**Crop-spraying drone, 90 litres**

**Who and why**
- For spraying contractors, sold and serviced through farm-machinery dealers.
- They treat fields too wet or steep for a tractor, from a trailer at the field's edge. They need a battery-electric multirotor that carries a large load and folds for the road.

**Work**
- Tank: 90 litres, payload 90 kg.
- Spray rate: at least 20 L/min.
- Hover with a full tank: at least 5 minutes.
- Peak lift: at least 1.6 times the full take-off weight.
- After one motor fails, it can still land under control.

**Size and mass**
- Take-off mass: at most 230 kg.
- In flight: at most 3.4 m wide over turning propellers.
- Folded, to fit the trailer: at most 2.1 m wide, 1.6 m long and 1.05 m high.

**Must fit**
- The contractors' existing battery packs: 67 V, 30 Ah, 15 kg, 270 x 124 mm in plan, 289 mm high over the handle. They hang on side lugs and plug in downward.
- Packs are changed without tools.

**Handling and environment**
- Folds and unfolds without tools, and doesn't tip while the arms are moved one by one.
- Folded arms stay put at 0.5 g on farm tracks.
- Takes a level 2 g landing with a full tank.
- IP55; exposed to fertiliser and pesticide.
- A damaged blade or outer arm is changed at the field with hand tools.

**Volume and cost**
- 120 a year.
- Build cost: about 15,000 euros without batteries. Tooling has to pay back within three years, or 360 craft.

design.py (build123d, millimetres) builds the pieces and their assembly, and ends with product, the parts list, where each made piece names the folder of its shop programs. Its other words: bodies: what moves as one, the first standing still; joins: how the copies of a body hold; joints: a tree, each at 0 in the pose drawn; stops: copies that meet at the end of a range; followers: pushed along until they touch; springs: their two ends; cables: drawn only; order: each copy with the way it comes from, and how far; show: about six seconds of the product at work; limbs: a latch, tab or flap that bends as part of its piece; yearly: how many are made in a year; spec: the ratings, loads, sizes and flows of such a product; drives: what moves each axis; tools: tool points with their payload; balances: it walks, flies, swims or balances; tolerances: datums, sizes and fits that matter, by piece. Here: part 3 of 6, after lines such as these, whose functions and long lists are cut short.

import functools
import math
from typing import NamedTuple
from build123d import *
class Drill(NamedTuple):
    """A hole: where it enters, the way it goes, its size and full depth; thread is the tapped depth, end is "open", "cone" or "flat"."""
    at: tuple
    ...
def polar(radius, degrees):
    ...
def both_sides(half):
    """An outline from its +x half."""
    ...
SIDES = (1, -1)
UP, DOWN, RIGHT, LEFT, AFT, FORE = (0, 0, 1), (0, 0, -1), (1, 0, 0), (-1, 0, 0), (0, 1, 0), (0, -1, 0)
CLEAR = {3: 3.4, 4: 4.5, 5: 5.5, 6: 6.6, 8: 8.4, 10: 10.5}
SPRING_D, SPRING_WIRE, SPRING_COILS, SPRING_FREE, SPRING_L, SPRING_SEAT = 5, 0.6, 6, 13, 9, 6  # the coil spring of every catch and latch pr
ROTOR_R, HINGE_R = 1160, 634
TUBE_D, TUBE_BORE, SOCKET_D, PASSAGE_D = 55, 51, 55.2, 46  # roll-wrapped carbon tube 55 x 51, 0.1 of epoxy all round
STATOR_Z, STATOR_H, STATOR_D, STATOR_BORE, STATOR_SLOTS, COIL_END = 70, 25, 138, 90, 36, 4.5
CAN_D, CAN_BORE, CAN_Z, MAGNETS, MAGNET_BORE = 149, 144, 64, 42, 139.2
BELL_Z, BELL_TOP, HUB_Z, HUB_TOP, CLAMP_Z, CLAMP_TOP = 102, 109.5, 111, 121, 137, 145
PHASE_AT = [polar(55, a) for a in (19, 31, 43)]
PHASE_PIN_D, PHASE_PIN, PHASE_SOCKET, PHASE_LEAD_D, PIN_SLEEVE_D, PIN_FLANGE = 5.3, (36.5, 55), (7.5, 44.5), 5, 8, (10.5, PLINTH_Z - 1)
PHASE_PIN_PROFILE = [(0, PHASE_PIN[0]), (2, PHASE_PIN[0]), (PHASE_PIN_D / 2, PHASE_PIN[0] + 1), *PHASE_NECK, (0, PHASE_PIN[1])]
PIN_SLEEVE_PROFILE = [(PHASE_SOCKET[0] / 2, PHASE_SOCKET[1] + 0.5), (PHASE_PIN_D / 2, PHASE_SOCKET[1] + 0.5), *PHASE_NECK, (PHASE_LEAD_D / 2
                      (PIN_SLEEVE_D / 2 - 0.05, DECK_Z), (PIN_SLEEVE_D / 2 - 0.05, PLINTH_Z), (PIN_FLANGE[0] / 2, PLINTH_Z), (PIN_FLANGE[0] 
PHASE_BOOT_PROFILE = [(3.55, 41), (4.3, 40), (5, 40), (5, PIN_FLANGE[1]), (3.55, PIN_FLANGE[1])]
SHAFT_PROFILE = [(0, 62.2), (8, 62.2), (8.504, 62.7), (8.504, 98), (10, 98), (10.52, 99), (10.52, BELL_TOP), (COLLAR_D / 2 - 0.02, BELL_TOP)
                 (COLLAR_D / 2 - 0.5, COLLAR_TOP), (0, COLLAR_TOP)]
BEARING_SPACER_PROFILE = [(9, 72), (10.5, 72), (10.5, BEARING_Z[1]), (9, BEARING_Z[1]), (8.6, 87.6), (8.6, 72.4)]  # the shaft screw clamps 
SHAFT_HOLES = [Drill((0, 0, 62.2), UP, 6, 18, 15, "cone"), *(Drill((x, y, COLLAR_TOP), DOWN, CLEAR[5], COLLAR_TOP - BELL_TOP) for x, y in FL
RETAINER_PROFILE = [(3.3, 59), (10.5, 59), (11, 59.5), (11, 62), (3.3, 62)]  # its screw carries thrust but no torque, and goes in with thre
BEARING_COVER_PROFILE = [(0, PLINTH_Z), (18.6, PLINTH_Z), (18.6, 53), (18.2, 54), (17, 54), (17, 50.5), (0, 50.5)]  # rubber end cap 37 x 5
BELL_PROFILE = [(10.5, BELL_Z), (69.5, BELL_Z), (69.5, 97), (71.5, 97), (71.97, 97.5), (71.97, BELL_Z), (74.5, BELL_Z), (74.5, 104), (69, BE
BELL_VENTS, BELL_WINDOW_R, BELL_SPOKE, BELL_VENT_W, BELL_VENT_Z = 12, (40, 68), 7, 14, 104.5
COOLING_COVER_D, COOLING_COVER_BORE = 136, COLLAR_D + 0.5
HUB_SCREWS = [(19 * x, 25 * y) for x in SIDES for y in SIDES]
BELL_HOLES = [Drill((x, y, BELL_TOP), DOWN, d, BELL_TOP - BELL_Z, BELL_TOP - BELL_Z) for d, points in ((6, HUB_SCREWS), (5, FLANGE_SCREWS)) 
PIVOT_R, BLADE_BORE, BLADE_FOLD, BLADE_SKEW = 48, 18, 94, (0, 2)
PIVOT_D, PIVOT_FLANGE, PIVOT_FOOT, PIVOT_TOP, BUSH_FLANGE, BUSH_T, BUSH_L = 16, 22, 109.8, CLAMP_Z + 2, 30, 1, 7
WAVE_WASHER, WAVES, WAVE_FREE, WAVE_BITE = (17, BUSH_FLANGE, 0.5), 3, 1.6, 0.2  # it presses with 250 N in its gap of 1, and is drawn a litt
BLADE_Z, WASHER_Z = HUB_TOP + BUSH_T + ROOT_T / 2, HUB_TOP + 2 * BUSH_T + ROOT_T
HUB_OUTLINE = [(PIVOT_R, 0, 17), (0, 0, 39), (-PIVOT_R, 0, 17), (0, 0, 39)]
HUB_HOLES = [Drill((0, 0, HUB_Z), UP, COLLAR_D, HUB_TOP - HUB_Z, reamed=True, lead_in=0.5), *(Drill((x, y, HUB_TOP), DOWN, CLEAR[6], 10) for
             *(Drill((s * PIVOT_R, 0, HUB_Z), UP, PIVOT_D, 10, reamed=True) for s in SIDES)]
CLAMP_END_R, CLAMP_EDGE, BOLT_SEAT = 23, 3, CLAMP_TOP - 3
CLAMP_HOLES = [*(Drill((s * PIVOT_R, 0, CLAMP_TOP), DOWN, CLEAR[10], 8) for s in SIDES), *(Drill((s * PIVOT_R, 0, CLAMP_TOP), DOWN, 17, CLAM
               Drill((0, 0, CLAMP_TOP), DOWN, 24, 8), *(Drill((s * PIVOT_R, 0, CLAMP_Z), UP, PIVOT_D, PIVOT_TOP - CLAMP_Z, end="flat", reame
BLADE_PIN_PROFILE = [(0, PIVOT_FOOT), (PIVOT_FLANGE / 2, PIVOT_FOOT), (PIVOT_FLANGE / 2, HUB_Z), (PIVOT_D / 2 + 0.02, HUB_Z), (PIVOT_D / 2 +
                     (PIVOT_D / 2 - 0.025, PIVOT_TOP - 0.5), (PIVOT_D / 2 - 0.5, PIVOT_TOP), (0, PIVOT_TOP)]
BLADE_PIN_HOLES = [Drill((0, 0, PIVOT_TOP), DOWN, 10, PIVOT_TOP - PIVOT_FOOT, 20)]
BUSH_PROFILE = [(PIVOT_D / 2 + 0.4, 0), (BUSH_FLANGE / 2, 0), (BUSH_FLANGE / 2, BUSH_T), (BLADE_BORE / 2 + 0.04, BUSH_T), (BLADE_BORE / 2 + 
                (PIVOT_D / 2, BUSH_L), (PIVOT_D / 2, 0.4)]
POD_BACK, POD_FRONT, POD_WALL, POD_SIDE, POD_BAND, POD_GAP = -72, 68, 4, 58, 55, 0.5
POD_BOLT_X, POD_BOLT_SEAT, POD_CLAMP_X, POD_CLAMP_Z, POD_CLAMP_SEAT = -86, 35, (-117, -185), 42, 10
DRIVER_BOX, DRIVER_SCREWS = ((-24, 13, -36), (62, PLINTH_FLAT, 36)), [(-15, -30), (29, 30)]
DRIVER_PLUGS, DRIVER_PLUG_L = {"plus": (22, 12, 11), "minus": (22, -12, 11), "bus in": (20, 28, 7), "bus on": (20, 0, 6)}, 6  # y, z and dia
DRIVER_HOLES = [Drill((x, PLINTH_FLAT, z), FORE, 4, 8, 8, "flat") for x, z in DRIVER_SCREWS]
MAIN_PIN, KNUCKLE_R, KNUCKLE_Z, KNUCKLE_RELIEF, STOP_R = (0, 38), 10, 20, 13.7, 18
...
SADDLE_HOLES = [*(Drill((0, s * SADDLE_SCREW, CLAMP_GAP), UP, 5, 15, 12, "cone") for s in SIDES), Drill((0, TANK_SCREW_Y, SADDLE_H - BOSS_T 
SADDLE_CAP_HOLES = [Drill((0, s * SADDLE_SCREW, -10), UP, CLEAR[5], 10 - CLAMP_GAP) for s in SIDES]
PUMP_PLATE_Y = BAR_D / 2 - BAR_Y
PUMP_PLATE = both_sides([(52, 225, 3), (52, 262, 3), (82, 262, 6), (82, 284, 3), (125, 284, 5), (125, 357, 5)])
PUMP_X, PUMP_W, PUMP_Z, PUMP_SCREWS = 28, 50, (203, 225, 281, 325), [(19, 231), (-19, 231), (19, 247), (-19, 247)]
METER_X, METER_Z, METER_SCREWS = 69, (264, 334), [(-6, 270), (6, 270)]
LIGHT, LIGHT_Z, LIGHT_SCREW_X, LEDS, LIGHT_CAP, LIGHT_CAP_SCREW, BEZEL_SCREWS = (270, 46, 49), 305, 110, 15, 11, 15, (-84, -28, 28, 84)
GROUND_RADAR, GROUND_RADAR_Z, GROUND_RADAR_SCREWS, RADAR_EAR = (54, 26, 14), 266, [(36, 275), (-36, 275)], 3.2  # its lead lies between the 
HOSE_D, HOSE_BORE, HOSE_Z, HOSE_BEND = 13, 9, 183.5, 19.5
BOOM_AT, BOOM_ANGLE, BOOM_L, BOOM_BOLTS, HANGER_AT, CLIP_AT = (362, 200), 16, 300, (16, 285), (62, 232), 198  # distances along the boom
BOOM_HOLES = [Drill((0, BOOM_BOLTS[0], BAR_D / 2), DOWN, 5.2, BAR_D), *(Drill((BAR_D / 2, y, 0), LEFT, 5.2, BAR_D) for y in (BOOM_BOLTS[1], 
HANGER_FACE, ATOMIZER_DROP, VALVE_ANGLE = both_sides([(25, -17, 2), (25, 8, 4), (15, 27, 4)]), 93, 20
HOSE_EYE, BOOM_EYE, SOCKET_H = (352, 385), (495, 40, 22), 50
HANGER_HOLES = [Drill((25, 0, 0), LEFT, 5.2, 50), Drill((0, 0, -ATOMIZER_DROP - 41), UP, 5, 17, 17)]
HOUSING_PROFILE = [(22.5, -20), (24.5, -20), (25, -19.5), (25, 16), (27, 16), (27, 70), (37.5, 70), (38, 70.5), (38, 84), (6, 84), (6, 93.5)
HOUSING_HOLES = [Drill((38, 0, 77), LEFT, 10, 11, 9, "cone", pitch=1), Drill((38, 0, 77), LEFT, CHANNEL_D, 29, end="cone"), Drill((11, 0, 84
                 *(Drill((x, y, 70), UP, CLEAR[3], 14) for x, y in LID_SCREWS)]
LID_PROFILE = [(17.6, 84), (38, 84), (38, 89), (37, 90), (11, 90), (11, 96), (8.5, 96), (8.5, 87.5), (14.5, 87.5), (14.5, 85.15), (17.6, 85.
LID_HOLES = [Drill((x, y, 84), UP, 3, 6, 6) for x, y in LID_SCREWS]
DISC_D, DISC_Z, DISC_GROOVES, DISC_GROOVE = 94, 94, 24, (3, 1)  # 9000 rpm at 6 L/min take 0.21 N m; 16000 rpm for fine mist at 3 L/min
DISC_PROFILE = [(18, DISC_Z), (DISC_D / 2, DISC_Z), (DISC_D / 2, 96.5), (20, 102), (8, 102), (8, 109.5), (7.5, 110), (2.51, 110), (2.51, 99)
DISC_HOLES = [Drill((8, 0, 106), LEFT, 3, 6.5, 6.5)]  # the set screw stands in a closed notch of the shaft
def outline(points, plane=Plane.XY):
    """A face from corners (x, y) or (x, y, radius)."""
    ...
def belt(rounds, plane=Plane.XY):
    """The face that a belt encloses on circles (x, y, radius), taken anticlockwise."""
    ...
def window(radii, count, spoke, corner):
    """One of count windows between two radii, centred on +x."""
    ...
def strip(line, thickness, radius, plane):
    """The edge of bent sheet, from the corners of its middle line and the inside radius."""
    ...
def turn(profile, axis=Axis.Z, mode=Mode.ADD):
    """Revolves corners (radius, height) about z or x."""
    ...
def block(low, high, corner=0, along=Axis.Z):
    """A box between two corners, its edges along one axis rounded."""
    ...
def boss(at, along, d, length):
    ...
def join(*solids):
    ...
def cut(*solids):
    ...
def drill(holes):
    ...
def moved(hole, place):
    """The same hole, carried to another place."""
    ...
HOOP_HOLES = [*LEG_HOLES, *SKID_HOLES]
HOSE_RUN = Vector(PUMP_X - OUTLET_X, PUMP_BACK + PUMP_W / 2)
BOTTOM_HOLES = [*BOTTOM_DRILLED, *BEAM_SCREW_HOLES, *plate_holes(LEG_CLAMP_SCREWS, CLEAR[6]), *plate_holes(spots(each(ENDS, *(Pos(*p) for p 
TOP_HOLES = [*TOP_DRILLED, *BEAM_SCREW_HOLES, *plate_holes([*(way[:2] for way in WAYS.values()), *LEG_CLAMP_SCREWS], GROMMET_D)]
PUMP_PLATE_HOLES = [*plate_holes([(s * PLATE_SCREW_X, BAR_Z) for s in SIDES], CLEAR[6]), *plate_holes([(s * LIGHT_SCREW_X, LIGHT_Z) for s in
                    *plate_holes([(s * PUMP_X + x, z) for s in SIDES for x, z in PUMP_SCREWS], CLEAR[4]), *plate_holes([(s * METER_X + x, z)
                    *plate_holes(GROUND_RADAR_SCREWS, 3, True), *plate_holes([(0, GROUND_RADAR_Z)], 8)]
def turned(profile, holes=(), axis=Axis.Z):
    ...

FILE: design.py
def make_stator():
    """Wound and potted, 138 x 25, 36 slots."""
    with BuildPart() as stator:
        turn([(STATOR_BORE / 2, STATOR_Z), (52, STATOR_Z), (52, STATOR_Z + STATOR_H), (STATOR_BORE / 2, STATOR_Z + STATOR_H)])
        tooth = block((51, -3.7, STATOR_Z - COIL_END), (66, 3.7, STATOR_Z + STATOR_H + COIL_END), 2.5, Axis.X) + block((66, -4.8, STATOR_Z), (STATOR_D / 2 - 0.2, 4.8, STATOR_Z + STATOR_H))
        join(*(tooth.rotate(Axis.Z, 360 / STATOR_SLOTS * k) for k in range(STATOR_SLOTS)))
    return stator.part


def make_magnet_ring():
    with BuildPart() as ring:
        turn([(CAN_BORE / 2, CAN_Z), (CAN_D / 2 - 1, CAN_Z), (CAN_D / 2, CAN_Z + 1), (CAN_D / 2, BELL_Z), (CAN_BORE / 2, BELL_Z)])
        magnet = block((MAGNET_BORE / 2, -4.4, STATOR_Z), (CAN_BORE / 2 + 0.5, 4.4, STATOR_Z + STATOR_H))
        join(*(magnet.rotate(Axis.Z, 360 / MAGNETS * k) for k in range(MAGNETS)))
    return ring.part


def bell_openings():
    """The windows through the bell, and the vents that lead from them out to the rim."""
    through = Solid.extrude(Plane.XY.offset(CAN_Z) * window(BELL_WINDOW_R, BELL_VENTS, BELL_SPOKE, 4.5).face(), (0, 0, 60))
    vent = block((60, -BELL_VENT_W / 2, BELL_VENT_Z), (CAN_D / 2 + 2, BELL_VENT_W / 2, HUB_Z + 2))
    return [opening.rotate(Axis.Z, 360 / BELL_VENTS * k) for k in range(BELL_VENTS) for opening in (through, vent)]


def make_bell():
    with BuildPart() as bell:
        turn(BELL_PROFILE)
        cut(*bell_openings())
        drill(BELL_HOLES)
    return bell.part


def make_cooling_cover():
    """Closes the bell's windows, so that its spokes pump air out through the vents."""
    with BuildPart() as cover:
        Cylinder(COOLING_COVER_D / 2, HUB_Z - BELL_TOP, align=(Align.CENTER, Align.CENTER, Align.MIN))
        Hole(COOLING_COVER_BORE / 2)
        with Locations(*HUB_SCREWS):
            Hole(CLEAR[6] / 2)
        with GridLocations(2 * PIVOT_R, 0, 2, 1):
            Hole(PIVOT_FLANGE / 2 + 0.25)  # room for the blade pins' heads
    return cover.part


def make_motor_shaft():
    return turned(SHAFT_PROFILE, SHAFT_HOLES)


def make_bearing_spacer():
    return turned(BEARING_SPACER_PROFILE)


def make_retaining_ring():
    return turned(RETAINER_PROFILE)


def make_bearing_cover():
    return turned(BEARING_COVER_PROFILE)


def make_hub():
    with BuildPart() as hub:
        extrude(belt(HUB_OUTLINE, Plane.XY.offset(HUB_Z)), HUB_TOP - HUB_Z, dir=UP)
        drill(HUB_HOLES)
    return hub.part


def make_blade_clamp():
    with BuildPart() as clamp:
        with BuildSketch(Plane.XY.offset(CLAMP_Z)):
            SlotCenterToCenter(2 * PIVOT_R, 2 * CLAMP_END_R)
        extrude(amount=CLAMP_TOP - CLAMP_Z)
        chamfer(clamp.edges().group_by(Axis.Z)[-1], CLAMP_EDGE)
        drill(CLAMP_HOLES)
    return clamp.part


def make_blade_pin():
    return turned(BLADE_PIN_PROFILE, BLADE_PIN_HOLES)


def make_blade_bush():
    return turned(BUSH_PROFILE)


# ---- Arm ----
def root_body():
    collar = Solid.extrude(outline([polar(ROOT_COLLAR[1], 30 + 60 * k) for k in range(6)], Plane.YZ.offset(ROOT_FLAT_END)), (ROOT_END - ROOT_FLAT_END, 0, 0))
    with BuildPart(mode=Mode.PRIVATE) as root:
        turn(ROOT_PROFILE, Axis.X)
        add(block((ROOT_START, -ROOT_W, -FRAME_H / 2), (ROOT_FLAT_END, ROOT_W, FRAME_H / 2)) + collar, mode=Mode.INTERSECT)
    return root.part


def make_arm_root():
    with BuildPart() as root:
        add(root_body())
        drill([*ROOT_HOLES, *ROOT_DOWEL_HOLES, *COLLAR_HOLES])
    return root.part


def hinge_plan(head, knuckle):
    """The outline of a base's head, with or without its knuckle; head is the x of its back."""
    way = math.copysign(1, head)
    face, stop = way * BUTT_RELIEF, Vector(MAIN_PIN) + Vector(polar(STOP_R, 90 - way * FULL_FOLD / 2))
    with BuildSketch() as plan:
        add(outline([(face, -HEAD_W), (face, MAIN_PIN[1] - KNUCKLE_R / 2), MAIN_PIN, (stop.X, stop.Y), (way * 28, HEAD_W), (head, HEAD_W), (head, -HEAD_W)][::-int(way)]))
        with Locations(MAIN_PIN):
            Circle(KNUCKLE_R if knuckle else KNUCKLE_RELIEF, mode=Mode.ADD if knuckle else Mode.SUBTRACT)
        if knuckle:
            fillet([v for v in plan.vertices() if abs(math.dist((v.X, v.Y), MAIN_PIN) - KNUCKLE_R) < 0.01 and (abs(v.X - face) < 0.01 or v.Y > MAIN_PIN[1] + 1)], 3)
    return plan.sketch


def butt_pad(way, stock):
    """way: 1 on the moving base, -1 on the fixed one."""
    return block((way * BUTT_RELIEF, -HEAD_W, -BUTT_Z), (-way * stock, BUTT_END, BUTT_Z))


def slab(face, low, high):
    return Solid.extrude(Plane.XY.offset(low) * face.face(), (0, 0, high - low))


def fixed_body(stock=0):
    """The fixed base before the knuckles are parted and the roller's way is milled; stock is what the casting leaves on the pad."""
    lug = belt([(-14, -HEAD_W, 0), (STRIKE_AT[0] + 1, STRIKE_AT[1], LUG_R), (-BUTT_RELIEF, -HEAD_W, 0)])
    with BuildPart(mode=Mode.PRIVATE) as base:
        join(slab(hinge_plan(FIXED_HEAD, True), -HEAD_H, HEAD_H), slab(lug, CAST_PLAY - FORK_Z, FORK_Z - CAST_PLAY), slab(outline(KEEPER), -CATCH_W / 2, CATCH_W / 2), butt_pad(-1, stock))
        turn([(0, FIXED_HEAD), *FIXED_SLEEVE[:3], (0, FIXED_END)], Axis.X)
    return base.part


def roller_way():
    """The roller's seat in the head, and the arc that it sweeps past the lug: it clears all but the strike."""
    lock = Pos(*LEVER_PIN) * Rot(0, 0, LOCK_LINE)
    near, far = LOCK_REACH - ROLLER_D / 2 - LUG_CLEAR, LOCK_REACH + ROLLER_D / 2
    arc = Solid.revolve(outline([(near, WAY_FLOOR), (far, WAY_FLOOR), (far, HEAD_H), (near, HEAD_H)], Plane.XZ), LEVER_SWING, Axis.Z)
    return [lock * arc, lock * slab(belt([(LOCK_REACH, 0, ROLLER_D / 2), (LOCK_REACH - LUG_CLEAR, 0, ROLLER_D / 2)]), WAY_FLOOR, HEAD_H)]


def passage_mouth(way, radius, beyond):
    """Radius and x of the rounded mouth of the harness's way, and of the room before it."""
    face, wide = way * BUTT_RELIEF, PASSAGE_D / 2 + radius + 0.1
    return [(PASSAGE_D / 2, face, radius), (wide, face), (wide, face - way * beyond)]


def socket_room(socket, mouth):
    """The tube's socket and the way for the harness, from the sleeve's end to the mating face."""
    return Solid.revolve(outline([(0, socket[0][1]), *socket, *mouth, (0, mouth[-1][1])], Plane.YX), 360, Axis.X)


def knuckle_gap(stock=0):
    return block((-13, MAIN_PIN[1] - KNUCKLE_RELIEF + 0.5, stock - KNUCKLE_Z), (20, 90, KNUCKLE_Z - stock), 3, Axis.X)


def make_fixed_base():
    with BuildPart() as base:
        add(fixed_body())
        cut(socket_room(FIXED_SLEEVE[3:], passage_mouth(-1, FIXED_MOUTH_R, 2)), knuckle_gap(), *roller_way())
        drill([*FIXED_HOLES, *FIXED_SLEEVE_HOLES])
    return base.part


def moving_body(stock=0):
    """stock is what the casting leaves on the pad and on the two faces of the ear."""
    ear, high = belt([(BUTT_RELIEF, -HEAD_W, 0), (*LEVER_PIN, 9), (MOVING_HEAD, -HEAD_W, 0)]), FORK_Z - MILLED_PLAY + stock
    blend_r, blend_l = MOVING_BLEND
    bevels = [outline([(MOVING_HEAD - HEAD_BEVEL, s * HEAD_H), (MOVING_HEAD, s * HEAD_H), (MOVING_HEAD, s * (blend_r + 0.5))], Plane.XZ) for s in SIDES]
    with BuildPart(mode=Mode.PRIVATE) as base:
        join(slab(hinge_plan(MOVING_HEAD, False), -HEAD_H, HEAD_H), slab(hinge_plan(MOVING_HEAD, True), CAST_PLAY - KNUCKLE_Z, KNUCKLE_Z - CAST_PLAY), slab(ear, -high, high), butt_pad(1, stock))
        extrude(bevels, 2 * HEAD_W, both=True, mode=Mode.SUBTRACT)
        turn([(0, MOVING_HEAD), (blend_r, MOVING_HEAD), (SLEEVE_D / 2, MOVING_HEAD + blend_l), *MOVING_SLEEVE[1:3], (0, MOVING_END)], Axis.X)
    return base.part


def make_moving_base():
    with BuildPart() as base:
        add(moving_body())
        cut(socket_room([*MOVING_SLEEVE[3:-1], (*MOVING_SLEEVE[-1], MOVING_MOUTH_R)], passage_mouth(1, MOVING_MOUTH_R, 2)))
        drill([*MOVING_HOLES, *PIN_SCREW_HOLES, *MOVING_SLEEVE_HOLES])
    return base.part


def lever_plan():
    with BuildSketch() as plan:
        add(outline([(GRIP_X[0], GRIP_Y[0], 1), (GRIP_X[1], GRIP_Y[0]), (GRIP_X[1], GRIP_Y[1]), (GRIP_X[0], GRIP_Y[1], 2)]))
        add(belt([(GRIP_X[1], GRIP_Y[1], 0), (GRIP_X[1], GRIP_Y[0], 0), (*LEVER_PIN, 9), (LEVER_PIN[0] + HEEL, LEVER_PIN[1], 4), (*LEVER_PIN, 9), (*ROLLER_AT, 7.5)]))
    return plan.sketch


def lever_slot():
    return block((GRIP_X[1], -70, -FORK_Z), (60, -30, FORK_Z), 2.5, Axis.Y)


def make_lock_lever():
    with BuildPart() as lever:
        extrude(lever_plan(), HEAD_H, both=True)
        cut(lever_slot())
        drill([*LEVER_HOLES, *CATCH_HOLES])
    return lever.part


def make_lock_catch():
    with BuildPart() as catch:
        extrude(outline(CATCH_OUTLINE), CATCH_W / 2, both=True)
        drill(LOCK_CATCH_HOLES)
    return catch.part


def make_catch_block():
    with BuildPart() as part:
        extrude(outline(CATCH_BLOCK_OUTLINE), CATCH_BLOCK_W / 2, both=True)
        cut(block((-60, -70, -CATCH_W / 2 - MILLED_PLAY), (GRIP_X[0], -30, CATCH_W / 2 + MILLED_PLAY)))
        drill(CATCH_BLOCK_HOLES)
    return part.part


def make_catch_spring():
    return make_ring(SPRING_D - 2 * SPRING_WIRE, SPRING_D, SPRING_L)


def make_main_pin():
    return turned(MAIN_PIN_PROFILE)


def make_roller_pin():
    return turned(ROLLER_PIN_PROFILE)


def make_lever_pin():
    top = LEVER_PIN_PROFILE[-1][1]
    with BuildPart() as pin:
        turn(LEVER_PIN_PROFILE)
        join(boss((0, THROW, 0.5 - FORK_Z), UP, ECCENTRIC_D - PIN_PLAY, 2 * FORK_Z - 0.7))
        cut(block((-JOURNAL_D, -PIN_SLOT[0] / 2, top - PIN_SLOT[1]), (JOURNAL_D, PIN_SLOT[0] / 2, top)))
    return pin.part


def make_hinge_bush():
    return turned(HINGE_BUSH_PROFILE)

def make_lock_roller():
    return turned(ROLLER_PROFILE)


def tube(start, end, along, d, bore, holes):
    with BuildPart() as part:
        join(boss(Vector(along) * start, along, d, end - start))
        cut(boss(Vector(along) * start, along, bore, end - start))
        drill(holes)
    return part.part


def tube_holes(sleeve, bolt_x):
    dowels = [hole._replace(d=3.1, depth=7, thread=0) for hole in sleeve[1:]]
    return [sleeve[0], *dowels, sleeve[0]._replace(at=(bolt_x, *sleeve[0].at[1:]))]


def make_inner_tube():
    return tube(ROOT_SEAT - HINGE_R, FIXED_SEAT, RIGHT, TUBE_D, TUBE_BORE, [*tube_holes(FIXED_SLEEVE_HOLES, ROOT_BOLT_X - HINGE_R),
                *(moved(hole._replace(d=4.1, depth=13, thread=0), Pos(-HINGE_R, 0, 0)) for hole in COLLAR_HOLES)])


def make_outer_tube():
    return tube(MOVING_SEAT, ROTOR_R - HINGE_R + POD_BACK, RIGHT, TUBE_D, TUBE_BORE, tube_holes(MOVING_SLEEVE_HOLES, ROTOR_R - HINGE_R + POD_BOLT_X))


# ---- Frame ----
def plate(corners, holes, bay=False):
    with BuildPart() as part:
        with BuildSketch():
            add(outline(corners))
            if bay:
                RectangleRounded(*BAY, 3, mode=Mode.SUBTRACT)
        extrude(amount=PLATE_T)
        drill(holes)
    return part.part


def make_bottom_plate():
    return plate(BOTTOM_OUTLINE, BOTTOM_HOLES, bay=True)


def make_top_plate():
    return plate(TOP_OUTLINE, TOP_HOLES, bay=True)


def make_pump_plate():
    return plate(PUMP_PLATE, PUMP_PLATE_HOLES)


def beam_section():
    """A box with a rib under each flange that takes the plates' screws."""
    with BuildSketch() as section:
        Rectangle(BEAM_W, FRAME_H)
        Rectangle(BEAM_W - 2 * BEAM_WALL, FRAME_H - 2 * BEAM_WALL, mode=Mode.SUBTRACT)
        with GridLocations(0, FRAME_H - BEAM_RIB[1], 1, 2):
            Rectangle(*BEAM_RIB)
        fillet([corner for corner in section.vertices() if abs(corner.X) < BEAM_W / 2], 1)
    return section.sketch


def make_beam():
    with BuildPart() as beam:
        extrude(Plane.YZ * beam_section(), BEAM_L / 2, both=True)
        drill(BEAM_HOLES)
    return beam.part


DUCT_SECTION = both_sides([(DUCT_W / 2, 0), (DUCT_W / 2, DUCT_H), (DUCT_W / 2 - DUCT_WALL, DUCT_H), (DUCT_W / 2 - DUCT_WALL, DUCT_WALL)])


def make_wiring_duct():
    with BuildPart() as duct:
        extrude(outline(DUCT_SECTION, Plane.XZ), DUCT_L / 2, both=True)
        drill(DUCT_HOLES)
    return duct.part


def make_pack_strap():
    with BuildPart() as strap:
        extrude(strip(STRAP_LINE, STRAP_T, STRAP_R, Plane.YZ), STRAP_W / 2, both=True)
        drill([Drill((x, s * y, FLOOR_Z), UP, CLEAR[5], STRAP_T) for x, y in SOCKET_SCREWS for s in SIDES])
    return strap.part


def make_bus_bar():
    with BuildPart() as bar:
        with BuildSketch():
            RectangleRounded(BUS_L, BUS_W, 3)
        extrude(amount=BUS_T)
        drill(BUS_HOLES)
    return bar.part


def make_pack_latch():
    with BuildPart() as latch:
        extrude(outline(LATCH_OUTLINE), LATCH_T, dir=UP)
        drill(LATCH_HOLES)
    return latch.part


def make_pack_guide():
    """Lines one end of the battery bay: a rail at each corner, a divider between the packs, and the ears of a latch."""
    face, back, end, ledge = PACK_W / 2 + GUIDE_PLAY, BAY[0] / 2 - 0.2, BAY[1] / 2 - 0.2, PACK_W / 2 + PACK_LUG[0] + 0.5
    post, crown, mouth = LATCH_AT[1] + LATCH_TAIL, LATCH_AT[0] - face, GUIDE_TOP - 3 * GUIDE_FLARE
    ear = [(face, TOP_Z), (LATCH_POST, TOP_Z), (LATCH_POST, post), (LATCH_AT[0] + crown, post), (LATCH_AT[0] + crown, LATCH_AT[1] + crown, 5), (face, LATCH_AT[1] + crown, 5)]
    bay = lambda s, grow, z: outline([(0, s * (PACK_Y[0] - GUIDE_PLAY - grow)), (face + grow, s * (PACK_Y[0] - GUIDE_PLAY - grow)), (face + grow, s * (PACK_Y[1] + GUIDE_PLAY + grow)),
                                      (0, s * (PACK_Y[1] + GUIDE_PLAY + grow))], Plane.XY.offset(z)).outer_wire()
    with BuildPart() as guide:
        extrude(outline([(face - GUIDE_RAIL, -end), (back, -end, 4.5), (back, end, 4.5), (face - GUIDE_RAIL, end)], Plane.XY.offset(UNDER_Z)), GUIDE_TOP - UNDER_Z, dir=UP)
        join(block((face, -PACK_Y[1] + 4, TOP_Z), (ledge, PACK_Y[1] - 4, GUIDE_TOP)), block((face, -100, TOP_Z), (GUIDE_FLANGE, 100, GUIDE_SEAT)))
        cut(*(Solid.make_loft([bay(s, 0, UNDER_Z), bay(s, 0, mouth), bay(s, GUIDE_FLARE, GUIDE_TOP)], ruled=True) for s in SIDES),
            *(block((face - 1, s * PACK_MID - 48, FLOOR_Z + 10), (back, s * PACK_MID + 48, ROOF_Z - 8), 8, Axis.X) for s in SIDES))
        extrude(outline(ear, Plane.XZ.offset(-PACK_MID)), LATCH_EARS[1] / 2, both=True)
        cut(block((face, PACK_MID - LATCH_EARS[0] / 2, GUIDE_SEAT + 3), (LATCH_STOP, PACK_MID + LATCH_EARS[0] / 2, PACK_Z[1])))
        drill([*GUIDE_HOLES, *LATCH_PIN_HOLES, Drill((LATCH_STOP, PACK_MID, LATCH_AT[1] + LATCH_SPRING[1]), RIGHT, SPRING_SEAT, LATCH_AT[0] + LATCH_SPRING[0] + SPRING_L - LATCH_STOP, end="flat")])
    return guide.part


def case_half(back, holes):
    """A shell from the case's seam to its back; the arms' leads pass between the two halves."""
    way, (low, high) = math.copysign(1, back - CASE_SEAM), CASE_Z
    leads = [Solid.extrude(belt([(CASE_SEAM, z + s * LUG_BARREL[0], ARM_LEAD_D / 2) for s in SIDES], Plane.YZ.offset(-CASE_X)), (2 * CASE_X, 0, 0)) for z in BUS_Z]
    with BuildPart(mode=Mode.PRIVATE) as half:
        join(block((-CASE_X, CASE_SEAM, low), (CASE_X, back, high), 4, Axis.Y))
        cut(block((CASE_WALL - CASE_X, CASE_SEAM, low + CASE_WALL), (CASE_X - CASE_WALL, back - way * CASE_WALL, high - CASE_WALL), 2, Axis.Y), *leads)
        join(block((-CASE_X, CASE_SEAM, CASE_MID - CASE_WALL / 2), (CASE_X, back, CASE_MID + CASE_WALL / 2)), *(boss((hole.at[0], CASE_SEAM, CASE_MID), (0, way, 0), 8, abs(back - CASE_SEAM)) for hole in holes))
        drill(holes)
    return half.part


def make_bus_case():
    with BuildPart() as case:
        add(case_half(SOCKET_Y[1], CASE_HOLES))
        cut(*(bus_post(z, MILLED_PLAY) for z in BUS_Z))
    return case.part


def make_bus_lid():
    with BuildPart() as lid:
        add(case_half(CASE_BACK, CASE_LID_HOLES))
    return lid.part


def make_cover_block():
    with BuildPart() as part:
        extrude(outline(BLOCK_SECTION, Plane.XZ), BLOCK_L / 2, both=True)
        drill(BLOCK_HOLES)
    return part.part


def make_hub_board():  # conformally coated after soldering
    with BuildPart() as board:
        with BuildSketch():
            Rectangle(*BOARD_SIZE[:2])
            with Locations(*BOARD_FEET):
                Circle(1.6, mode=Mode.SUBTRACT)
        extrude(amount=BOARD_SIZE[2])
    return board.part


# ---- Landing gear ----
def make_skid_hoop():
    with BuildPart() as hoop:
        with BuildLine() as line:
            FilletPolyline(*HOOP_LINE, radius=LEG_BEND)
        with BuildSketch(Plane(origin=HOOP_LINE[0], z_dir=RIGHT)):
            Circle(LEG_D / 2)
            Circle(LEG_D / 2 - LEG_WALL, mode=Mode.SUBTRACT)
        sweep(path=line.wire())
        drill(HOOP_HOLES)
    return hoop.part


def foot_section():
    """A shoe under the skid, open toward the leg."""
    with BuildSketch() as section:
        Circle(FOOT_D / 2)
        add(belt([(0, 0, LEG_D / 2), (0, FOOT_D, LEG_D / 2 + 2)]), mode=Mode.SUBTRACT)
        split(bisect_by=Plane.XZ.offset(-FOOT_TOP))
    return section.sketch


def make_foot():
    with BuildPart() as foot:
        extrude(Plane.XZ * foot_section(), FOOT_L / 2, both=True)
        drill(FOOT_HOLES)
    return foot.part


def make_hoop_joiner():
    return turned(JOINER_PROFILE, JOINER_HOLES)


def leg_saddle_section():
    with BuildSketch() as section:
        add(outline(both_sides([(LEG_CLAMP_L / 2, CLAMP_GAP), (LEG_CLAMP_L / 2, LEG_SADDLE_H, 2), (13, LEG_SADDLE_H), (11.8, LEG_SADDLE_H - 1.2)])))  # the groove clears a root dowel
        Circle(LEG_D / 2, mode=Mode.SUBTRACT)
        with Locations(*((s * LEG_CLAMP_L / 2, z) for s in SIDES for z in SADDLE_GROOVES)):
            Circle(SADDLE_GROOVE / 2, mode=Mode.SUBTRACT)
    return section.sketch


def make_leg_saddle():
    with BuildPart() as saddle:
        extrude(Plane.YZ * leg_saddle_section(), LEG_CLAMP_W / 2, both=True)
        drill(LEG_SADDLE_HOLES)
    return saddle.part


def leg_clamp_section():
    """The clamp's lower half, with the eye that the craft is lashed down by."""
    eye = LATCH_EYE[1] - LEG_TOP[2] + 11
    with BuildSketch() as section:
        add(outline(both_sides([(11, eye), (11, -LEG_CLAMP_H, 4), (LEG_CLAMP_L / 2, -LEG_CLAMP_H, 4), (LEG_CLAMP_L / 2, -CLAMP_GAP)])))
        with Locations((0, eye)):
            Circle(11)
            Circle(5, mode=Mode.SUBTRACT)
        Circle(LEG_D / 2, mode=Mode.SUBTRACT)
    return section.sketch


def make_leg_clamp():
    with BuildPart() as clamp:
        extrude(Plane.YZ * leg_clamp_section(), LEG_CLAMP_W / 2, both=True)
        cut(*(block((s * LATCH_EYE[0] / 2, -20, -LEG_CLAMP_H), (s * LEG_CLAMP_W, 20, -50)) for s in SIDES))
        drill(LEG_CLAMP_HOLES)
    return clamp.part


def make_front_crossbar():
    return tube(-BAR_END, BAR_END, RIGHT, BAR_D, BAR_D - 2 * BAR_WALL, FRONT_BAR_HOLES)


def make_rear_crossbar():
    return tube(-BAR_END, BAR_END, RIGHT, BAR_D, BAR_D - 2 * BAR_WALL, REAR_BAR_HOLES)


def make_crossbar_sleeve():
    with BuildPart() as sleeve:
        turn(BAR_SLEEVE_PROFILE, Axis.X)
        cut(block((SLEEVE_FLAT_X, SLEEVE_FLAT, -20), (340, 20, 20)))
        drill(BAR_SLEEVE_HOLES)
    return sleeve.part


def leg_seat_section():
    width, _, web, height = LEG_SEAT
    with BuildSketch() as section:
        add(outline(both_sides([(width / 2, 0, 1), (width / 2, height, 0.5)])))
        with Locations((0, web + LEG_D / 2)):
            Circle(LEG_D / 2, mode=Mode.SUBTRACT)
    return section.sketch


def make_leg_seat():
    with BuildPart() as part:
        extrude(leg_seat_section(), LEG_SEAT[1] / 2, both=True)
        drill(LEG_SEAT_HOLES)
    return part.part


def saddle_section():
    step, lip = TANK_SCREW_Y + BOSS_FLANGE / 2 + 1.5, SADDLE_H - BOSS_T
    with BuildSketch() as section:
        add(outline([(SADDLE_L / 2, CLAMP_GAP), (SADDLE_L / 2, SADDLE_H, 3), (step, SADDLE_H, 1), (step, lip, 1), (TANK_SCREW_Y - 9, lip, 1), (TANK_SCREW_Y - 9, lip - SADDLE_LIP, 1),
                     (-SADDLE_L / 2, lip - SADDLE_LIP, 2), (-SADDLE_L / 2, CLAMP_GAP)]))
        Circle(BAR_D / 2, mode=Mode.SUBTRACT)
    return section.sketch


def make_tank_saddle():
    with BuildPart() as saddle:
        extrude(Plane.YZ * saddle_section(), SADDLE_W / 2, both=True)
        drill(SADDLE_HOLES)
    return saddle.part


def saddle_cap_section():
    with BuildSketch() as section:
        add(outline(both_sides([(9, -SADDLE_CAP_H, 4), (15.5, -10), (SADDLE_L / 2, -10, 1), (SADDLE_L / 2, -CLAMP_GAP)])))
        Circle(BAR_D / 2, mode=Mode.SUBTRACT)
    return section.sketch


def make_saddle_cap():
    with BuildPart() as cap:
        extrude(Plane.YZ * saddle_cap_section(), SADDLE_W / 2, both=True)
        drill(SADDLE_CAP_HOLES)
    return cap.part


# ---- Spray booms ----
def make_right_boom_bracket():
    """Built round the axis of the rear crossbar."""
    boom = Pos(BOOM_AT[0], BOOM_AT[1] - BAR_Y, 0) * Rot(0, 0, -BOOM_ANGLE)
    face, eye = outline(HANGER_FACE, Plane.XZ.offset(10)), (HOSE_EYE[0], HOSE_EYE[1] - BAR_Z)
    with BuildPart() as bracket:
        join(block((218, -22, -BRACKET_H / 2), (258, 21, BRACKET_H / 2), 6, Axis.X), block((218, -42, -25), (348, -22, 29), 4, Axis.Y), boom * Solid.extrude(face, (0, 42, 0)),
             boom * block((-25, -10, 27 - SOCKET_H), (25, 32, 0), 3, Axis.Y), Solid.extrude(belt([(338, 22, 0), (356, 22, 0), (*eye, 13)], Plane.XZ.offset(34)), (0, 8, 0)))
        recess = outline([(0.78 * x, 0.78 * (z - 5) + 5, 2) for x, z, _ in HANGER_FACE], Plane.XZ.offset(15))
        cut(boss((200, 0, 0), RIGHT, BAR_D + 0.3, 70), boom * boss((0, 0, 0), AFT, BAR_D + 0.3, 40), boom * Solid.extrude(recess, (0, 9, 0)), boss((eye[0], -45, eye[1]), AFT, 20, 25),
            *(block((x, -43, -19), (x + 20, -39, 23), 2, Axis.Y) for x in (224, 250, 276, 302)))
        drill([*(Drill((x, 0, BRACKET_H / 2), DOWN, 5.3, BRACKET_H) for x in BRACKET_BOLT_X), moved(Drill((0, BOOM_BOLTS[0], 27), DOWN, 5.3, SOCKET_H), boom),
               moved(Drill((LEG_AT_BAR.X, -18, 0), FORE, 15, 32), Rot(LEG_RAKE, 0, 0))])
    return bracket.part


def make_left_boom_bracket():
    with BuildPart() as bracket:
        add(mirror(make_right_boom_bracket(), Plane.YZ, mode=Mode.PRIVATE))
    return bracket.part


def make_boom():
    return tube(0, BOOM_L, AFT, BAR_D, BAR_D - 2 * BAR_WALL, BOOM_HOLES)


def make_boom_end():
    """Shuts the boom; its ring stands outside the atomizers and fends branches off them."""
    reach = (BOOM_EYE[0] - BOOM_AT[0] - (BOOM_L + 22) * math.sin(math.radians(BOOM_ANGLE))) / math.cos(math.radians(BOOM_ANGLE))
    with BuildPart() as end:
        join(boss((0, BOOM_L - 28, 0), AFT, 36, 32), slab(belt([(0, BOOM_L + 8, 6), (reach, BOOM_L + 22, BOOM_EYE[1] / 2)]), -BOOM_EYE[2] / 2, BOOM_EYE[2] / 2))
        cut(boss((0, BOOM_L, 0), FORE, BAR_D + 0.3, 30), boss((reach, BOOM_L + 22, -20), UP, BOOM_EYE[1] - 10, 40))
        drill([Drill((18, BOOM_BOLTS[1], 0), LEFT, 5.3, 36)])
    return end.part


def hanger_body():
    ring = -ATOMIZER_DROP
    with BuildPart(mode=Mode.PRIVATE) as hanger:
        extrude(outline(HANGER_FACE, Plane.XZ), 18, both=True)
        join(block((-23, -16, -35), (23, 16, -17), 4), boss((0, 0, -35), DOWN, 30, ATOMIZER_DROP - 58), boss((0, -16, ring), AFT, 59, 32), block((-8, -8, ring - 41), (8, 8, ring), 3))
        cut(boss((0, -20, 0), AFT, BAR_D + 0.3, 40), boss((0, -20, ring), AFT, 50.3, 40),
            *(block((x0, s * 2, z0), (x1, s * 20, z1), 2.5, Axis.Y) for s in SIDES for x0, x1, z0, z1 in ((-18, -2, -31, -20), (2, 18, -31, -20), (-8, 8, ring + 31, -36))))
    return hanger.part


def make_hanger():
    with BuildPart() as hanger:
        add(hanger_body())
        drill(HANGER_HOLES)
    return hanger.part


def make_atomizer_housing():
    return turned(HOUSING_PROFILE, HOUSING_HOLES)


def make_atomizer_lid():
    return turned(LID_PROFILE, LID_HOLES)


def make_atomizer_disc():
    with BuildPart() as disc:
        turn(DISC_PROFILE)
        groove = block((12, -DISC_GROOVE[0] / 2, DISC_Z - 1), (DISC_D / 2 + 1, DISC_GROOVE[0] / 2, DISC_Z + DISC_GROOVE[1]))
        cut(*(groove.rotate(Axis.Z, 360 / DISC_GROOVES * k) for k in range(DISC_GROOVES)))
        drill(DISC_HOLES)
    return disc.part


# ---- Bought units ----
def unit(solids, holes=(), hollows=()):
    with BuildPart() as part:
        join(*solids)
        if hollows:
            cut(*hollows)
        if holes:
            drill(holes)
    return part.part


def make_motor_controller():
    """The contacts in its three phase sockets float, so that they find the motor's pins."""
    (x0, y0, z0), (x1, y1, z1) = DRIVER_BOX
    sockets = [*(boss((x, y, z1), UP, PHASE_SOCKET[0], PHASE_SOCKET[1] - z1) for x, y in PHASE_AT), *(boss((x0, y, z), LEFT, d, DRIVER_PLUG_L) for y, z, d in DRIVER_PLUGS.values())]
    return unit([block(*DRIVER_BOX, 4, Axis.Y), *sockets, *(block((x0 + 8, y0 - 5, z - 1), (x1 - 8, y0, z + 1)) for z in range(-24, 25, 8))],
                [*DRIVER_HOLES, *(Drill((x, y, PHASE_SOCKET[1]), DOWN, PHASE_PIN_D, PHASE_SOCKET[1] - z1, end="flat", lead_in=0.5) for x, y in PHASE_AT)])


def make_phase_pin():
    return turned(PHASE_PIN_PROFILE)


def make_pin_sleeve():
    return turned(PIN_SLEEVE_PROFILE)


def make_phase_boot():
    return turned(PHASE_BOOT_PROFILE)


def make_blade_washer():
    bore, outside, thickness = WAVE_WASHER
    rise = CLAMP_Z - WASHER_Z + WAVE_BITE - thickness
    rim = lambda d: Edge.make_spline([Vector(*polar(d / 2, a), rise * math.sin(math.radians(WAVES * a / 2)) ** 2) for a in range(0, 360, 10)], periodic=True)
    return unit([Solid.extrude(Face.make_surface_from_curves(rim(bore), rim(outside)), (0, 0, thickness))])


def arm_poles():
    return [boss((FIXED_SEAT, y, z), LEFT, pin, 12) for y, z, pin, _ in ARM_POLES]


def make_arm_socket():
    return unit([boss((FIXED_SEAT, 0, 0), LEFT, *ARM_SOCKET)], ARM_SOCKET_HOLES, arm_poles())


def make_arm_plug():
    """A moulded boot relieves each lead; with its screws out, a tab between the leads draws it."""
    d, length, tab = ARM_PLUG
    boots = [Solid.make_cone(cable / 2 + 1.2, cable / 2 + 0.5, PLUG_BOOT, Plane(origin=(FIXED_SEAT + length, y, z), z_dir=RIGHT)) for y, z, _, cable in ARM_POLES]
    return unit([boss((FIXED_SEAT, 0, 0), RIGHT, d, length), *arm_poles(), *boots, block((FIXED_SEAT, -1.5, -12), (FIXED_SEAT + tab, 1.5, 12), 4, Axis.Y)], ARM_PLUG_HOLES,
                [boss((FIXED_SEAT + tab - 9, -2, 0), AFT, 10, 4)])


def make_harness_grommet():
    """Grips the leads where they leave the outer tube; its flange bears on the pod's cheeks."""
    start, end = HARNESS_GROMMET_PROFILE[0][1], HARNESS_GROMMET_PROFILE[-1][1]
    return turned(HARNESS_GROMMET_PROFILE, [Drill((start, y, z), RIGHT, cable, end - start) for y, z, _, cable in ARM_POLES], Axis.X)


def blade_frames(places, play=0, width=CONTACT_T):
    """The plastic frames of the socket's blades, and its ribs; with play, the slots that they go into."""
    edge, tip = CONTACT_FRAME
    return [block((x - width / 2, CONTACT_Y[0] - edge - play, CONTACT_Z[0]), (x + width / 2, CONTACT_Y[1] + edge + play, CONTACT_Z[1] + tip + 2 * play)) for x in places]


def pack_nose(play=0):
    return block((-NOSE_W / 2 - play, NOSE_Y[0] - play, CONTACT_Z[0] if play else NOSE_Z), (NOSE_W / 2 + play, NOSE_Y[1] + play, SOCKET_TOP + 0.5))


def jaw_block():
    """Round the middle blade of a pole."""
    half, edge = 2 * CONTACT_PITCH + CONTACT_T, CONTACT_FRAME[0] + MILLED_PLAY
    return block((-half, CONTACT_Y[0] - edge, JAW_Z), (half, CONTACT_Y[1] + edge, SOCKET_TOP))


def signal_pins(longer=0):
    return [boss((0, y, SIGNAL_Z[0]), UP, SIGNAL_D, SIGNAL_Z[1] - SIGNAL_Z[0] + longer) for y in SIGNAL_PINS]


def make_pack():
    (front, back), (low, high), roof = PACK_Y, PACK_Z, SOCKET_TOP + 0.5
    channel = Solid.extrude(outline([(CHANNEL_Y - 4, low), (back + 1, low), (back + 1, roof), (CHANNEL_Y, roof), (CHANNEL_Y, low + 4)], Plane.YZ.offset(-20)), (40, 0, 0))
    notch = Solid.extrude(outline([(LATCH_AT[0] + x, LATCH_AT[1] + z) for x, z in LATCH_NOTCH], Plane.XZ.offset(LATCH_T / 2 + 1 - PACK_MID)), (0, LATCH_T + 2, 0))
    bar, (well_w, well_d, well_z), nose = PACK_HANDLE[1] - HANDLE_BAR[1], HAND_ROOM, pack_nose()
    with BuildPart() as pack:
        join(block((-PACK_W / 2, front, low), (PACK_W / 2, back, high), 6), block((-PACK_HANDLE[0] / 2, PACK_MID - HANDLE_BAR[0] / 2, high - 5), (PACK_HANDLE[0] / 2, PACK_MID + HANDLE_BAR[0] / 2, PACK_HANDLE[1]), 4, Axis.Y))
        cut(channel, notch, notch.mirror(Plane.YZ), block((-80, front, high), (80, back, bar)), block((-well_w / 2, PACK_MID - well_d / 2, well_z), (well_w / 2, PACK_MID + well_d / 2, bar), 10),
            *(block((s * 59, back - 3, low), (s * 83, back, high - 30)) for s in SIDES), *(block((s * 94, back - 2, low), (s * 98, back, high - 30)) for s in SIDES))
        join(nose.chamfer(0.7, None, nose.edges().group_by(Axis.Z)[0]),
             *(block((s * PACK_W / 2, PACK_MID + y - PACK_LUG[1] / 2, GUIDE_TOP), (s * (PACK_W / 2 + PACK_LUG[0]), PACK_MID + y + PACK_LUG[1] / 2, GUIDE_TOP + PACK_LUG[2])) for s in SIDES for y in PACK_LUGS))
        cut(*blade_frames([s * x for s in SIDES for x in (RIB_X, *CONTACTS)], MILLED_PLAY, CONTACT_T + 2 * MILLED_PLAY), *(Pos(s * CONTACTS[2], 0) * jaw_block() for s in SIDES), *signal_pins(1))
    return pack.part


def make_pack_jaws():
    return unit([jaw_block()], hollows=blade_frames([x - CONTACTS[2] for x in CONTACTS], MILLED_PLAY))

def bus_post(z, play=0):
    return block((-BUS_POST[0] / 2 - play, BUS_Y - 13, z - BUS_POST[1] / 2 - play), (BUS_POST[0] / 2 + play, BUS_Y, z + BUS_POST[1] / 2 + play))


def contact_body(pole):
    """Five blades on a strap that ends in the post for their bus bar and in the rod for their link cables: 0 plus, 1 minus."""
    s, z, (front, back), top = SIDES[pole], BUS_Z[pole], CONTACT_Y, CONTACT_Z[0] - 2
    low, rise, post = top - 6, NOSE_Y[1] + 2, BUS_Y - 12
    strap = [(post, low), (post, top)] if pole else [(rise + 5, low), (rise + 5, z - 3), (post, z - 3), (post, z + 3), (rise, z + 3), (rise, top)]
    blades = [block((s * x - CONTACT_T / 2, front, top), (s * x + CONTACT_T / 2, back, CONTACT_Z[1])) for x in CONTACTS]
    body = Solid.extrude(outline([(front, low), *strap, (front, top)], Plane.YZ.offset(s * (CONTACTS[0] - CONTACT_T / 2))), (s * (4 * CONTACT_PITCH + CONTACT_T), 0, 0))
    return body.fuse(*blades, bus_post(z), boss((-GLAND_X, SOCKET_MID, z), RIGHT, LINK_ROD, 2 * GLAND_X))


def make_contact(pole):
    return unit([contact_body(pole)], POST_HOLES[pole])


def make_signal_pin():
    return turned([(0, SIGNAL_Z[0]), (SIGNAL_D / 2, SIGNAL_Z[0]), (SIGNAL_D / 2, SIGNAL_Z[1] - 0.5), (0.2, SIGNAL_Z[1]), (0, SIGNAL_Z[1])])


def make_pack_socket():
    glands = [boss((-GLAND_X, SOCKET_MID, z), RIGHT, d + 2, 2 * GLAND_X) for z, d in (*((z, LINK_D) for z in BUS_Z), (CASE_MID, FEED_D))]
    with BuildPart() as socket:
        join(block((-SOCKET_W / 2, SOCKET_Y[0], SOCKET_Z), (SOCKET_W / 2, SOCKET_Y[1], CASE_Z[1] - 2)), block((-19.5, CHANNEL_Y + 0.5, SOCKET_Z), (19.5, SOCKET_Y[0], SOCKET_TOP)), *glands)
        cut(pack_nose(NOSE_PLAY))
        join(*blade_frames([s * x for s in SIDES for x in (RIB_X, *CONTACTS)]))
        cut(contact_body(0), contact_body(1), *signal_pins())
        drill(SOCKET_HOLES)
    return socket.part


def cased(size, feet, foot_t=3):
    """A module in its case, standing on z = 0, with an ear at each foot."""
    ears = [slab(belt([(x, y, 5.5), (0.7 * x, y, 5.5)]), 0, foot_t) for x, y in feet]
    return [block((-size[0] / 2, -size[1] / 2, 0), (size[0] / 2, size[1] / 2, size[2]), 4), *ears], [Drill((x, y, foot_t), DOWN, CLEAR[4], foot_t) for x, y in feet]


def make_flight_controller():
    solids, holes = cased(PILOT_BOX, PILOT_FEET)
    fins = [block((x - 1, -26, PILOT_BOX[2]), (x + 1, 26, PILOT_BOX[2] + 6)) for x in range(-40, 41, 8)]
    return unit([*solids, *fins, *(boss((x, s * 30, 13), (0, s, 0), 11, 6) for x in (-30, -10, 10, 30) for s in SIDES)], holes)


def make_radio():
    solids, holes = cased(RADIO_BOX, RADIO_FEET)
    return unit([*solids, *(boss((x, 26, 12), AFT, 7, 6) for x in (-10, 10)), *(boss((x, -26, 12), FORE, 9, 6) for x in (0, RADIO_VIDEO))], holes)


def make_tail_radar():
    solids, holes = cased(TAIL_RADAR_BOX, TAIL_RADAR_FEET)
    return unit([*solids, boss((20, -10, 20), FORE, 10, 6)], holes)


def make_nose_radar():
    w, d, h = NOSE_RADAR
    front = NOSE_RADAR_Y - d / 2
    heads = [boss((s * (w / 2 - 3), front, CHIN_Z - h / 2 + t * (h / 2 - 4)), FORE, 3.5, 1) for s in SIDES for t in SIDES]
    return unit([block((-w / 2, front, CHIN_Z - h), (w / 2, front + d, CHIN_Z), 3, Axis.Y), boss((0, NOSE_RADAR_Y, CHIN_Z), UP, 9, 8), *heads], NOSE_RADAR_HOLES,
                [block((-19, front, CHIN_Z - h + 4), (19, front + 2, CHIN_Z - 4), 2, Axis.Y) - boss((0, front, CHIN_Z - h / 2), AFT, 14, 2)])


def make_ground_radar():
    w, h, d = GROUND_RADAR
    ears = Solid.extrude(belt([(x, z, 4) for x, z in GROUND_RADAR_SCREWS], Plane.XZ.offset(-PUMP_PLATE_Y)), (0, -RADAR_EAR, 0))
    return unit([block((-w / 2, PUMP_PLATE_Y - d, GROUND_RADAR_Z - h / 2), (w / 2, PUMP_PLATE_Y, GROUND_RADAR_Z + h / 2), 3, Axis.Y), ears],
                [Drill((x, PUMP_PLATE_Y, z), FORE, CLEAR[3], RADAR_EAR) for x, z in GROUND_RADAR_SCREWS])


def make_camera():
    w, d, h = CAMERA
    front = CAMERA_BACK - d
    return unit([block((-w / 2, front, CAMERA_Z - h / 2), (w / 2, CAMERA_BACK, CAMERA_Z + h / 2), 7, Axis.Y), boss((0, front, CAMERA_Z + CAMERA_LENS[1]), FORE, 16, 2)], CAMERA_HOLES,
                [lamp_window(), boss((0, front - 2, CAMERA_Z + CAMERA_LENS[1]), AFT, CAMERA_LENS[0], 3)])


def lamp_window():
    (width, low, high), front = CAMERA_LAMP, CAMERA_BACK - CAMERA[1]
    return block((-width / 2, front, CAMERA_Z + low), (width / 2, front + 2, CAMERA_Z + high), 2, Axis.Y)


def make_lamp_window():
    return unit([lamp_window()])


def make_camera_lens():
    return unit([boss((0, CAMERA_BACK - CAMERA[1] - 1, CAMERA_Z + CAMERA_LENS[1]), AFT, CAMERA_LENS[0], 2)])


def make_mast():
    high = MAST_TOP - HOOD_TOP
    return turned([(0, -14), (6, -14), (6, 0), (34.5, 0), (34.5, 14), (32.5, 15), (30, high - 2), (28, high), (0, high)])


def make_stub():
    high = STUB_TOP - TAIL_SHOULDER
    return turned([(0, -10), (4, -10), (4, 0), (10, 0), (10, high - 1), (9, high), (0, high)])


def make_elbow_plug():
    """A flanged panel socket with its elbow plug home."""
    side, thickness = PLUG_FLANGE
    heads = [boss((x * PLUG_SCREW, y * PLUG_SCREW, thickness), UP, 4.5, 1.5) for x in SIDES for y in SIDES]
    return unit([boss((0, 0, 0), DOWN, *PLUG_STUD), block((-side / 2, -side / 2, 0), (side / 2, side / 2, thickness), 3), *heads, boss((0, 0, thickness), UP, 18, PLUG_REACH + 5),
                 boss((0, 0, PLUG_REACH), FORE, 14, PLUG_DROP)])


def make_damper():
    return unit([boss((0, 0, 0), UP, 12, DAMPER_H), boss((0, 0, 0), DOWN, 4, 6)], [Drill((0, 0, DAMPER_H), DOWN, 4, 6, 6, "flat")])


def make_spacer(d, flats, height):
    return unit([hexagon(flats, 0, height), boss((0, 0, 0), DOWN, d, 6)],
                [Drill((0, 0, height), DOWN, d, 2 * d, 2 * d, "flat")])


def make_filler_neck():
    return turned([(50, TANK_TOP - 8), (NECK_BORE / 2, TANK_TOP - 8), (NECK_BORE / 2, TANK_TOP), (67, TANK_TOP), (67, TANK_TOP + 3), (NECK_D / 2, TANK_TOP + 3), (NECK_D / 2, NECK_TOP), (50, NECK_TOP)])


def make_filler_cap():
    with BuildPart() as cap:
        turn([(0, NECK_TOP), (NECK_D / 2, NECK_TOP), (NECK_D / 2, TANK_TOP + 4), (66, TANK_TOP + 4), (66, NECK_TOP + 2), (63, NECK_TOP + 5), (14, NECK_TOP + 5), (12, NECK_TOP + 11), (0, NECK_TOP + 11)])
        join(*(boss((*polar(66, 20 * k), TANK_TOP + 4), UP, 6, 20) for k in range(18)))
    return cap.part


def make_tank_outlet():
    d, _, low, high = FILTER_THREAD
    return turned([(d / 2, low), (13, low), (13, 0), (OUTLET_HOLE / 2, 0), (OUTLET_HOLE / 2, high), (d / 2, high)])


def make_outlet_filter():
    """A push-fit socket for the suction hose and a hexagon under the tank, a basket in it; the mesh over its windows is left off"""
    d, _, low, high = FILTER_THREAD
    with BuildPart() as part:
        turn([(HOSE_D / 2, -16), (9, -16), (9, low), (d / 2, low), (d / 2, high), (7, high), (7, FILTER_TOP), (0, FILTER_TOP), (0, FILTER_TOP - 2), (HOSE_BORE / 2, FILTER_TOP - 2), (HOSE_BORE / 2, low), (HOSE_D / 2, low)])
        join(hexagon(22, low - 6, low) - boss((0, 0, low), DOWN, HOSE_D, 6))
        cut(*(block((-10, -1.5, high + 1), (10, 1.5, FILTER_TOP - 4)).rotate(Axis.Z, 60 * k) for k in range(3)))
    return part.part


def make_tank_boss():
    return turned([(3, BOSS_T), (BOSS_FLANGE / 2, BOSS_T), (BOSS_FLANGE / 2, 0), (OUTLET_D / 2, 0), (OUTLET_D / 2, -BOSS_L), (0, -BOSS_L), (0, 3 - BOSS_L), (3, 3 - BOSS_L)])


def make_level_sensor():
    return turned([(0, -SENSOR_HEAD), (11, -SENSOR_HEAD), (11, -2), (5.5, -2), (5.5, 40), (0, 40)])


def make_sensor_grommet():
    return turned([(5.25, -2), (11, -2), (11, 0), (OUTLET_D / 2 + 0.25, 0), (OUTLET_D / 2 + 0.25, TANK_WALL + 0.3), (9, TANK_WALL + 0.3), (7.5, 7), (5.25, 7)])


def make_grommet(count, cable):
    groove, rim = GROMMET_D / 2 + 0.2, GROMMET_D / 2 + GROMMET_LIP
    return turned([(0, -GROMMET_LIP), (groove - 0.5, -GROMMET_LIP), (groove + 0.6, 0), (groove, 0), (groove, PLATE_T), (rim, PLATE_T), (rim, PLATE_T + GROMMET_LIP), (0, PLATE_T + GROMMET_LIP)],
                  [Drill((*grommet_bore(count, n), -GROMMET_LIP), UP, cable + 0.2, PLATE_T + 2 * GROMMET_LIP) for n in range(count)])


def grommet_bore(count, n):
    return polar(GROMMET_SPREAD * (count > 1), 360 / count * n)


def make_suction_hose():
    run = HOSE_RUN.length
    with BuildPart() as hose:
        with BuildLine() as line:
            FilletPolyline((0, 0, SUMP_Z - 4), (0, 0, HOSE_Z), (run, 0, HOSE_Z), (run, 0, PUMP_Z[0] + 12), radius=HOSE_BEND)
        with BuildSketch(Plane.XY.offset(SUMP_Z - 4)):
            Circle(HOSE_D / 2)
            Circle(HOSE_BORE / 2, mode=Mode.SUBTRACT)
        sweep(path=line.wire())
    return hose.part


PUMP_HOLES = [Drill((x, -PUMP_W / 2, z), AFT, 4, 7, 7, "flat") for x, z in PUMP_SCREWS]
METER_HOLES = [Drill((x, 0, z), AFT, 4, 7, 7, "flat") for x, z in METER_SCREWS]
LIGHT_HOLES = [Drill((s * LIGHT_SCREW_X, PUMP_PLATE_Y, LIGHT_Z), FORE, 5, 10, 10, "flat") for s in SIDES]
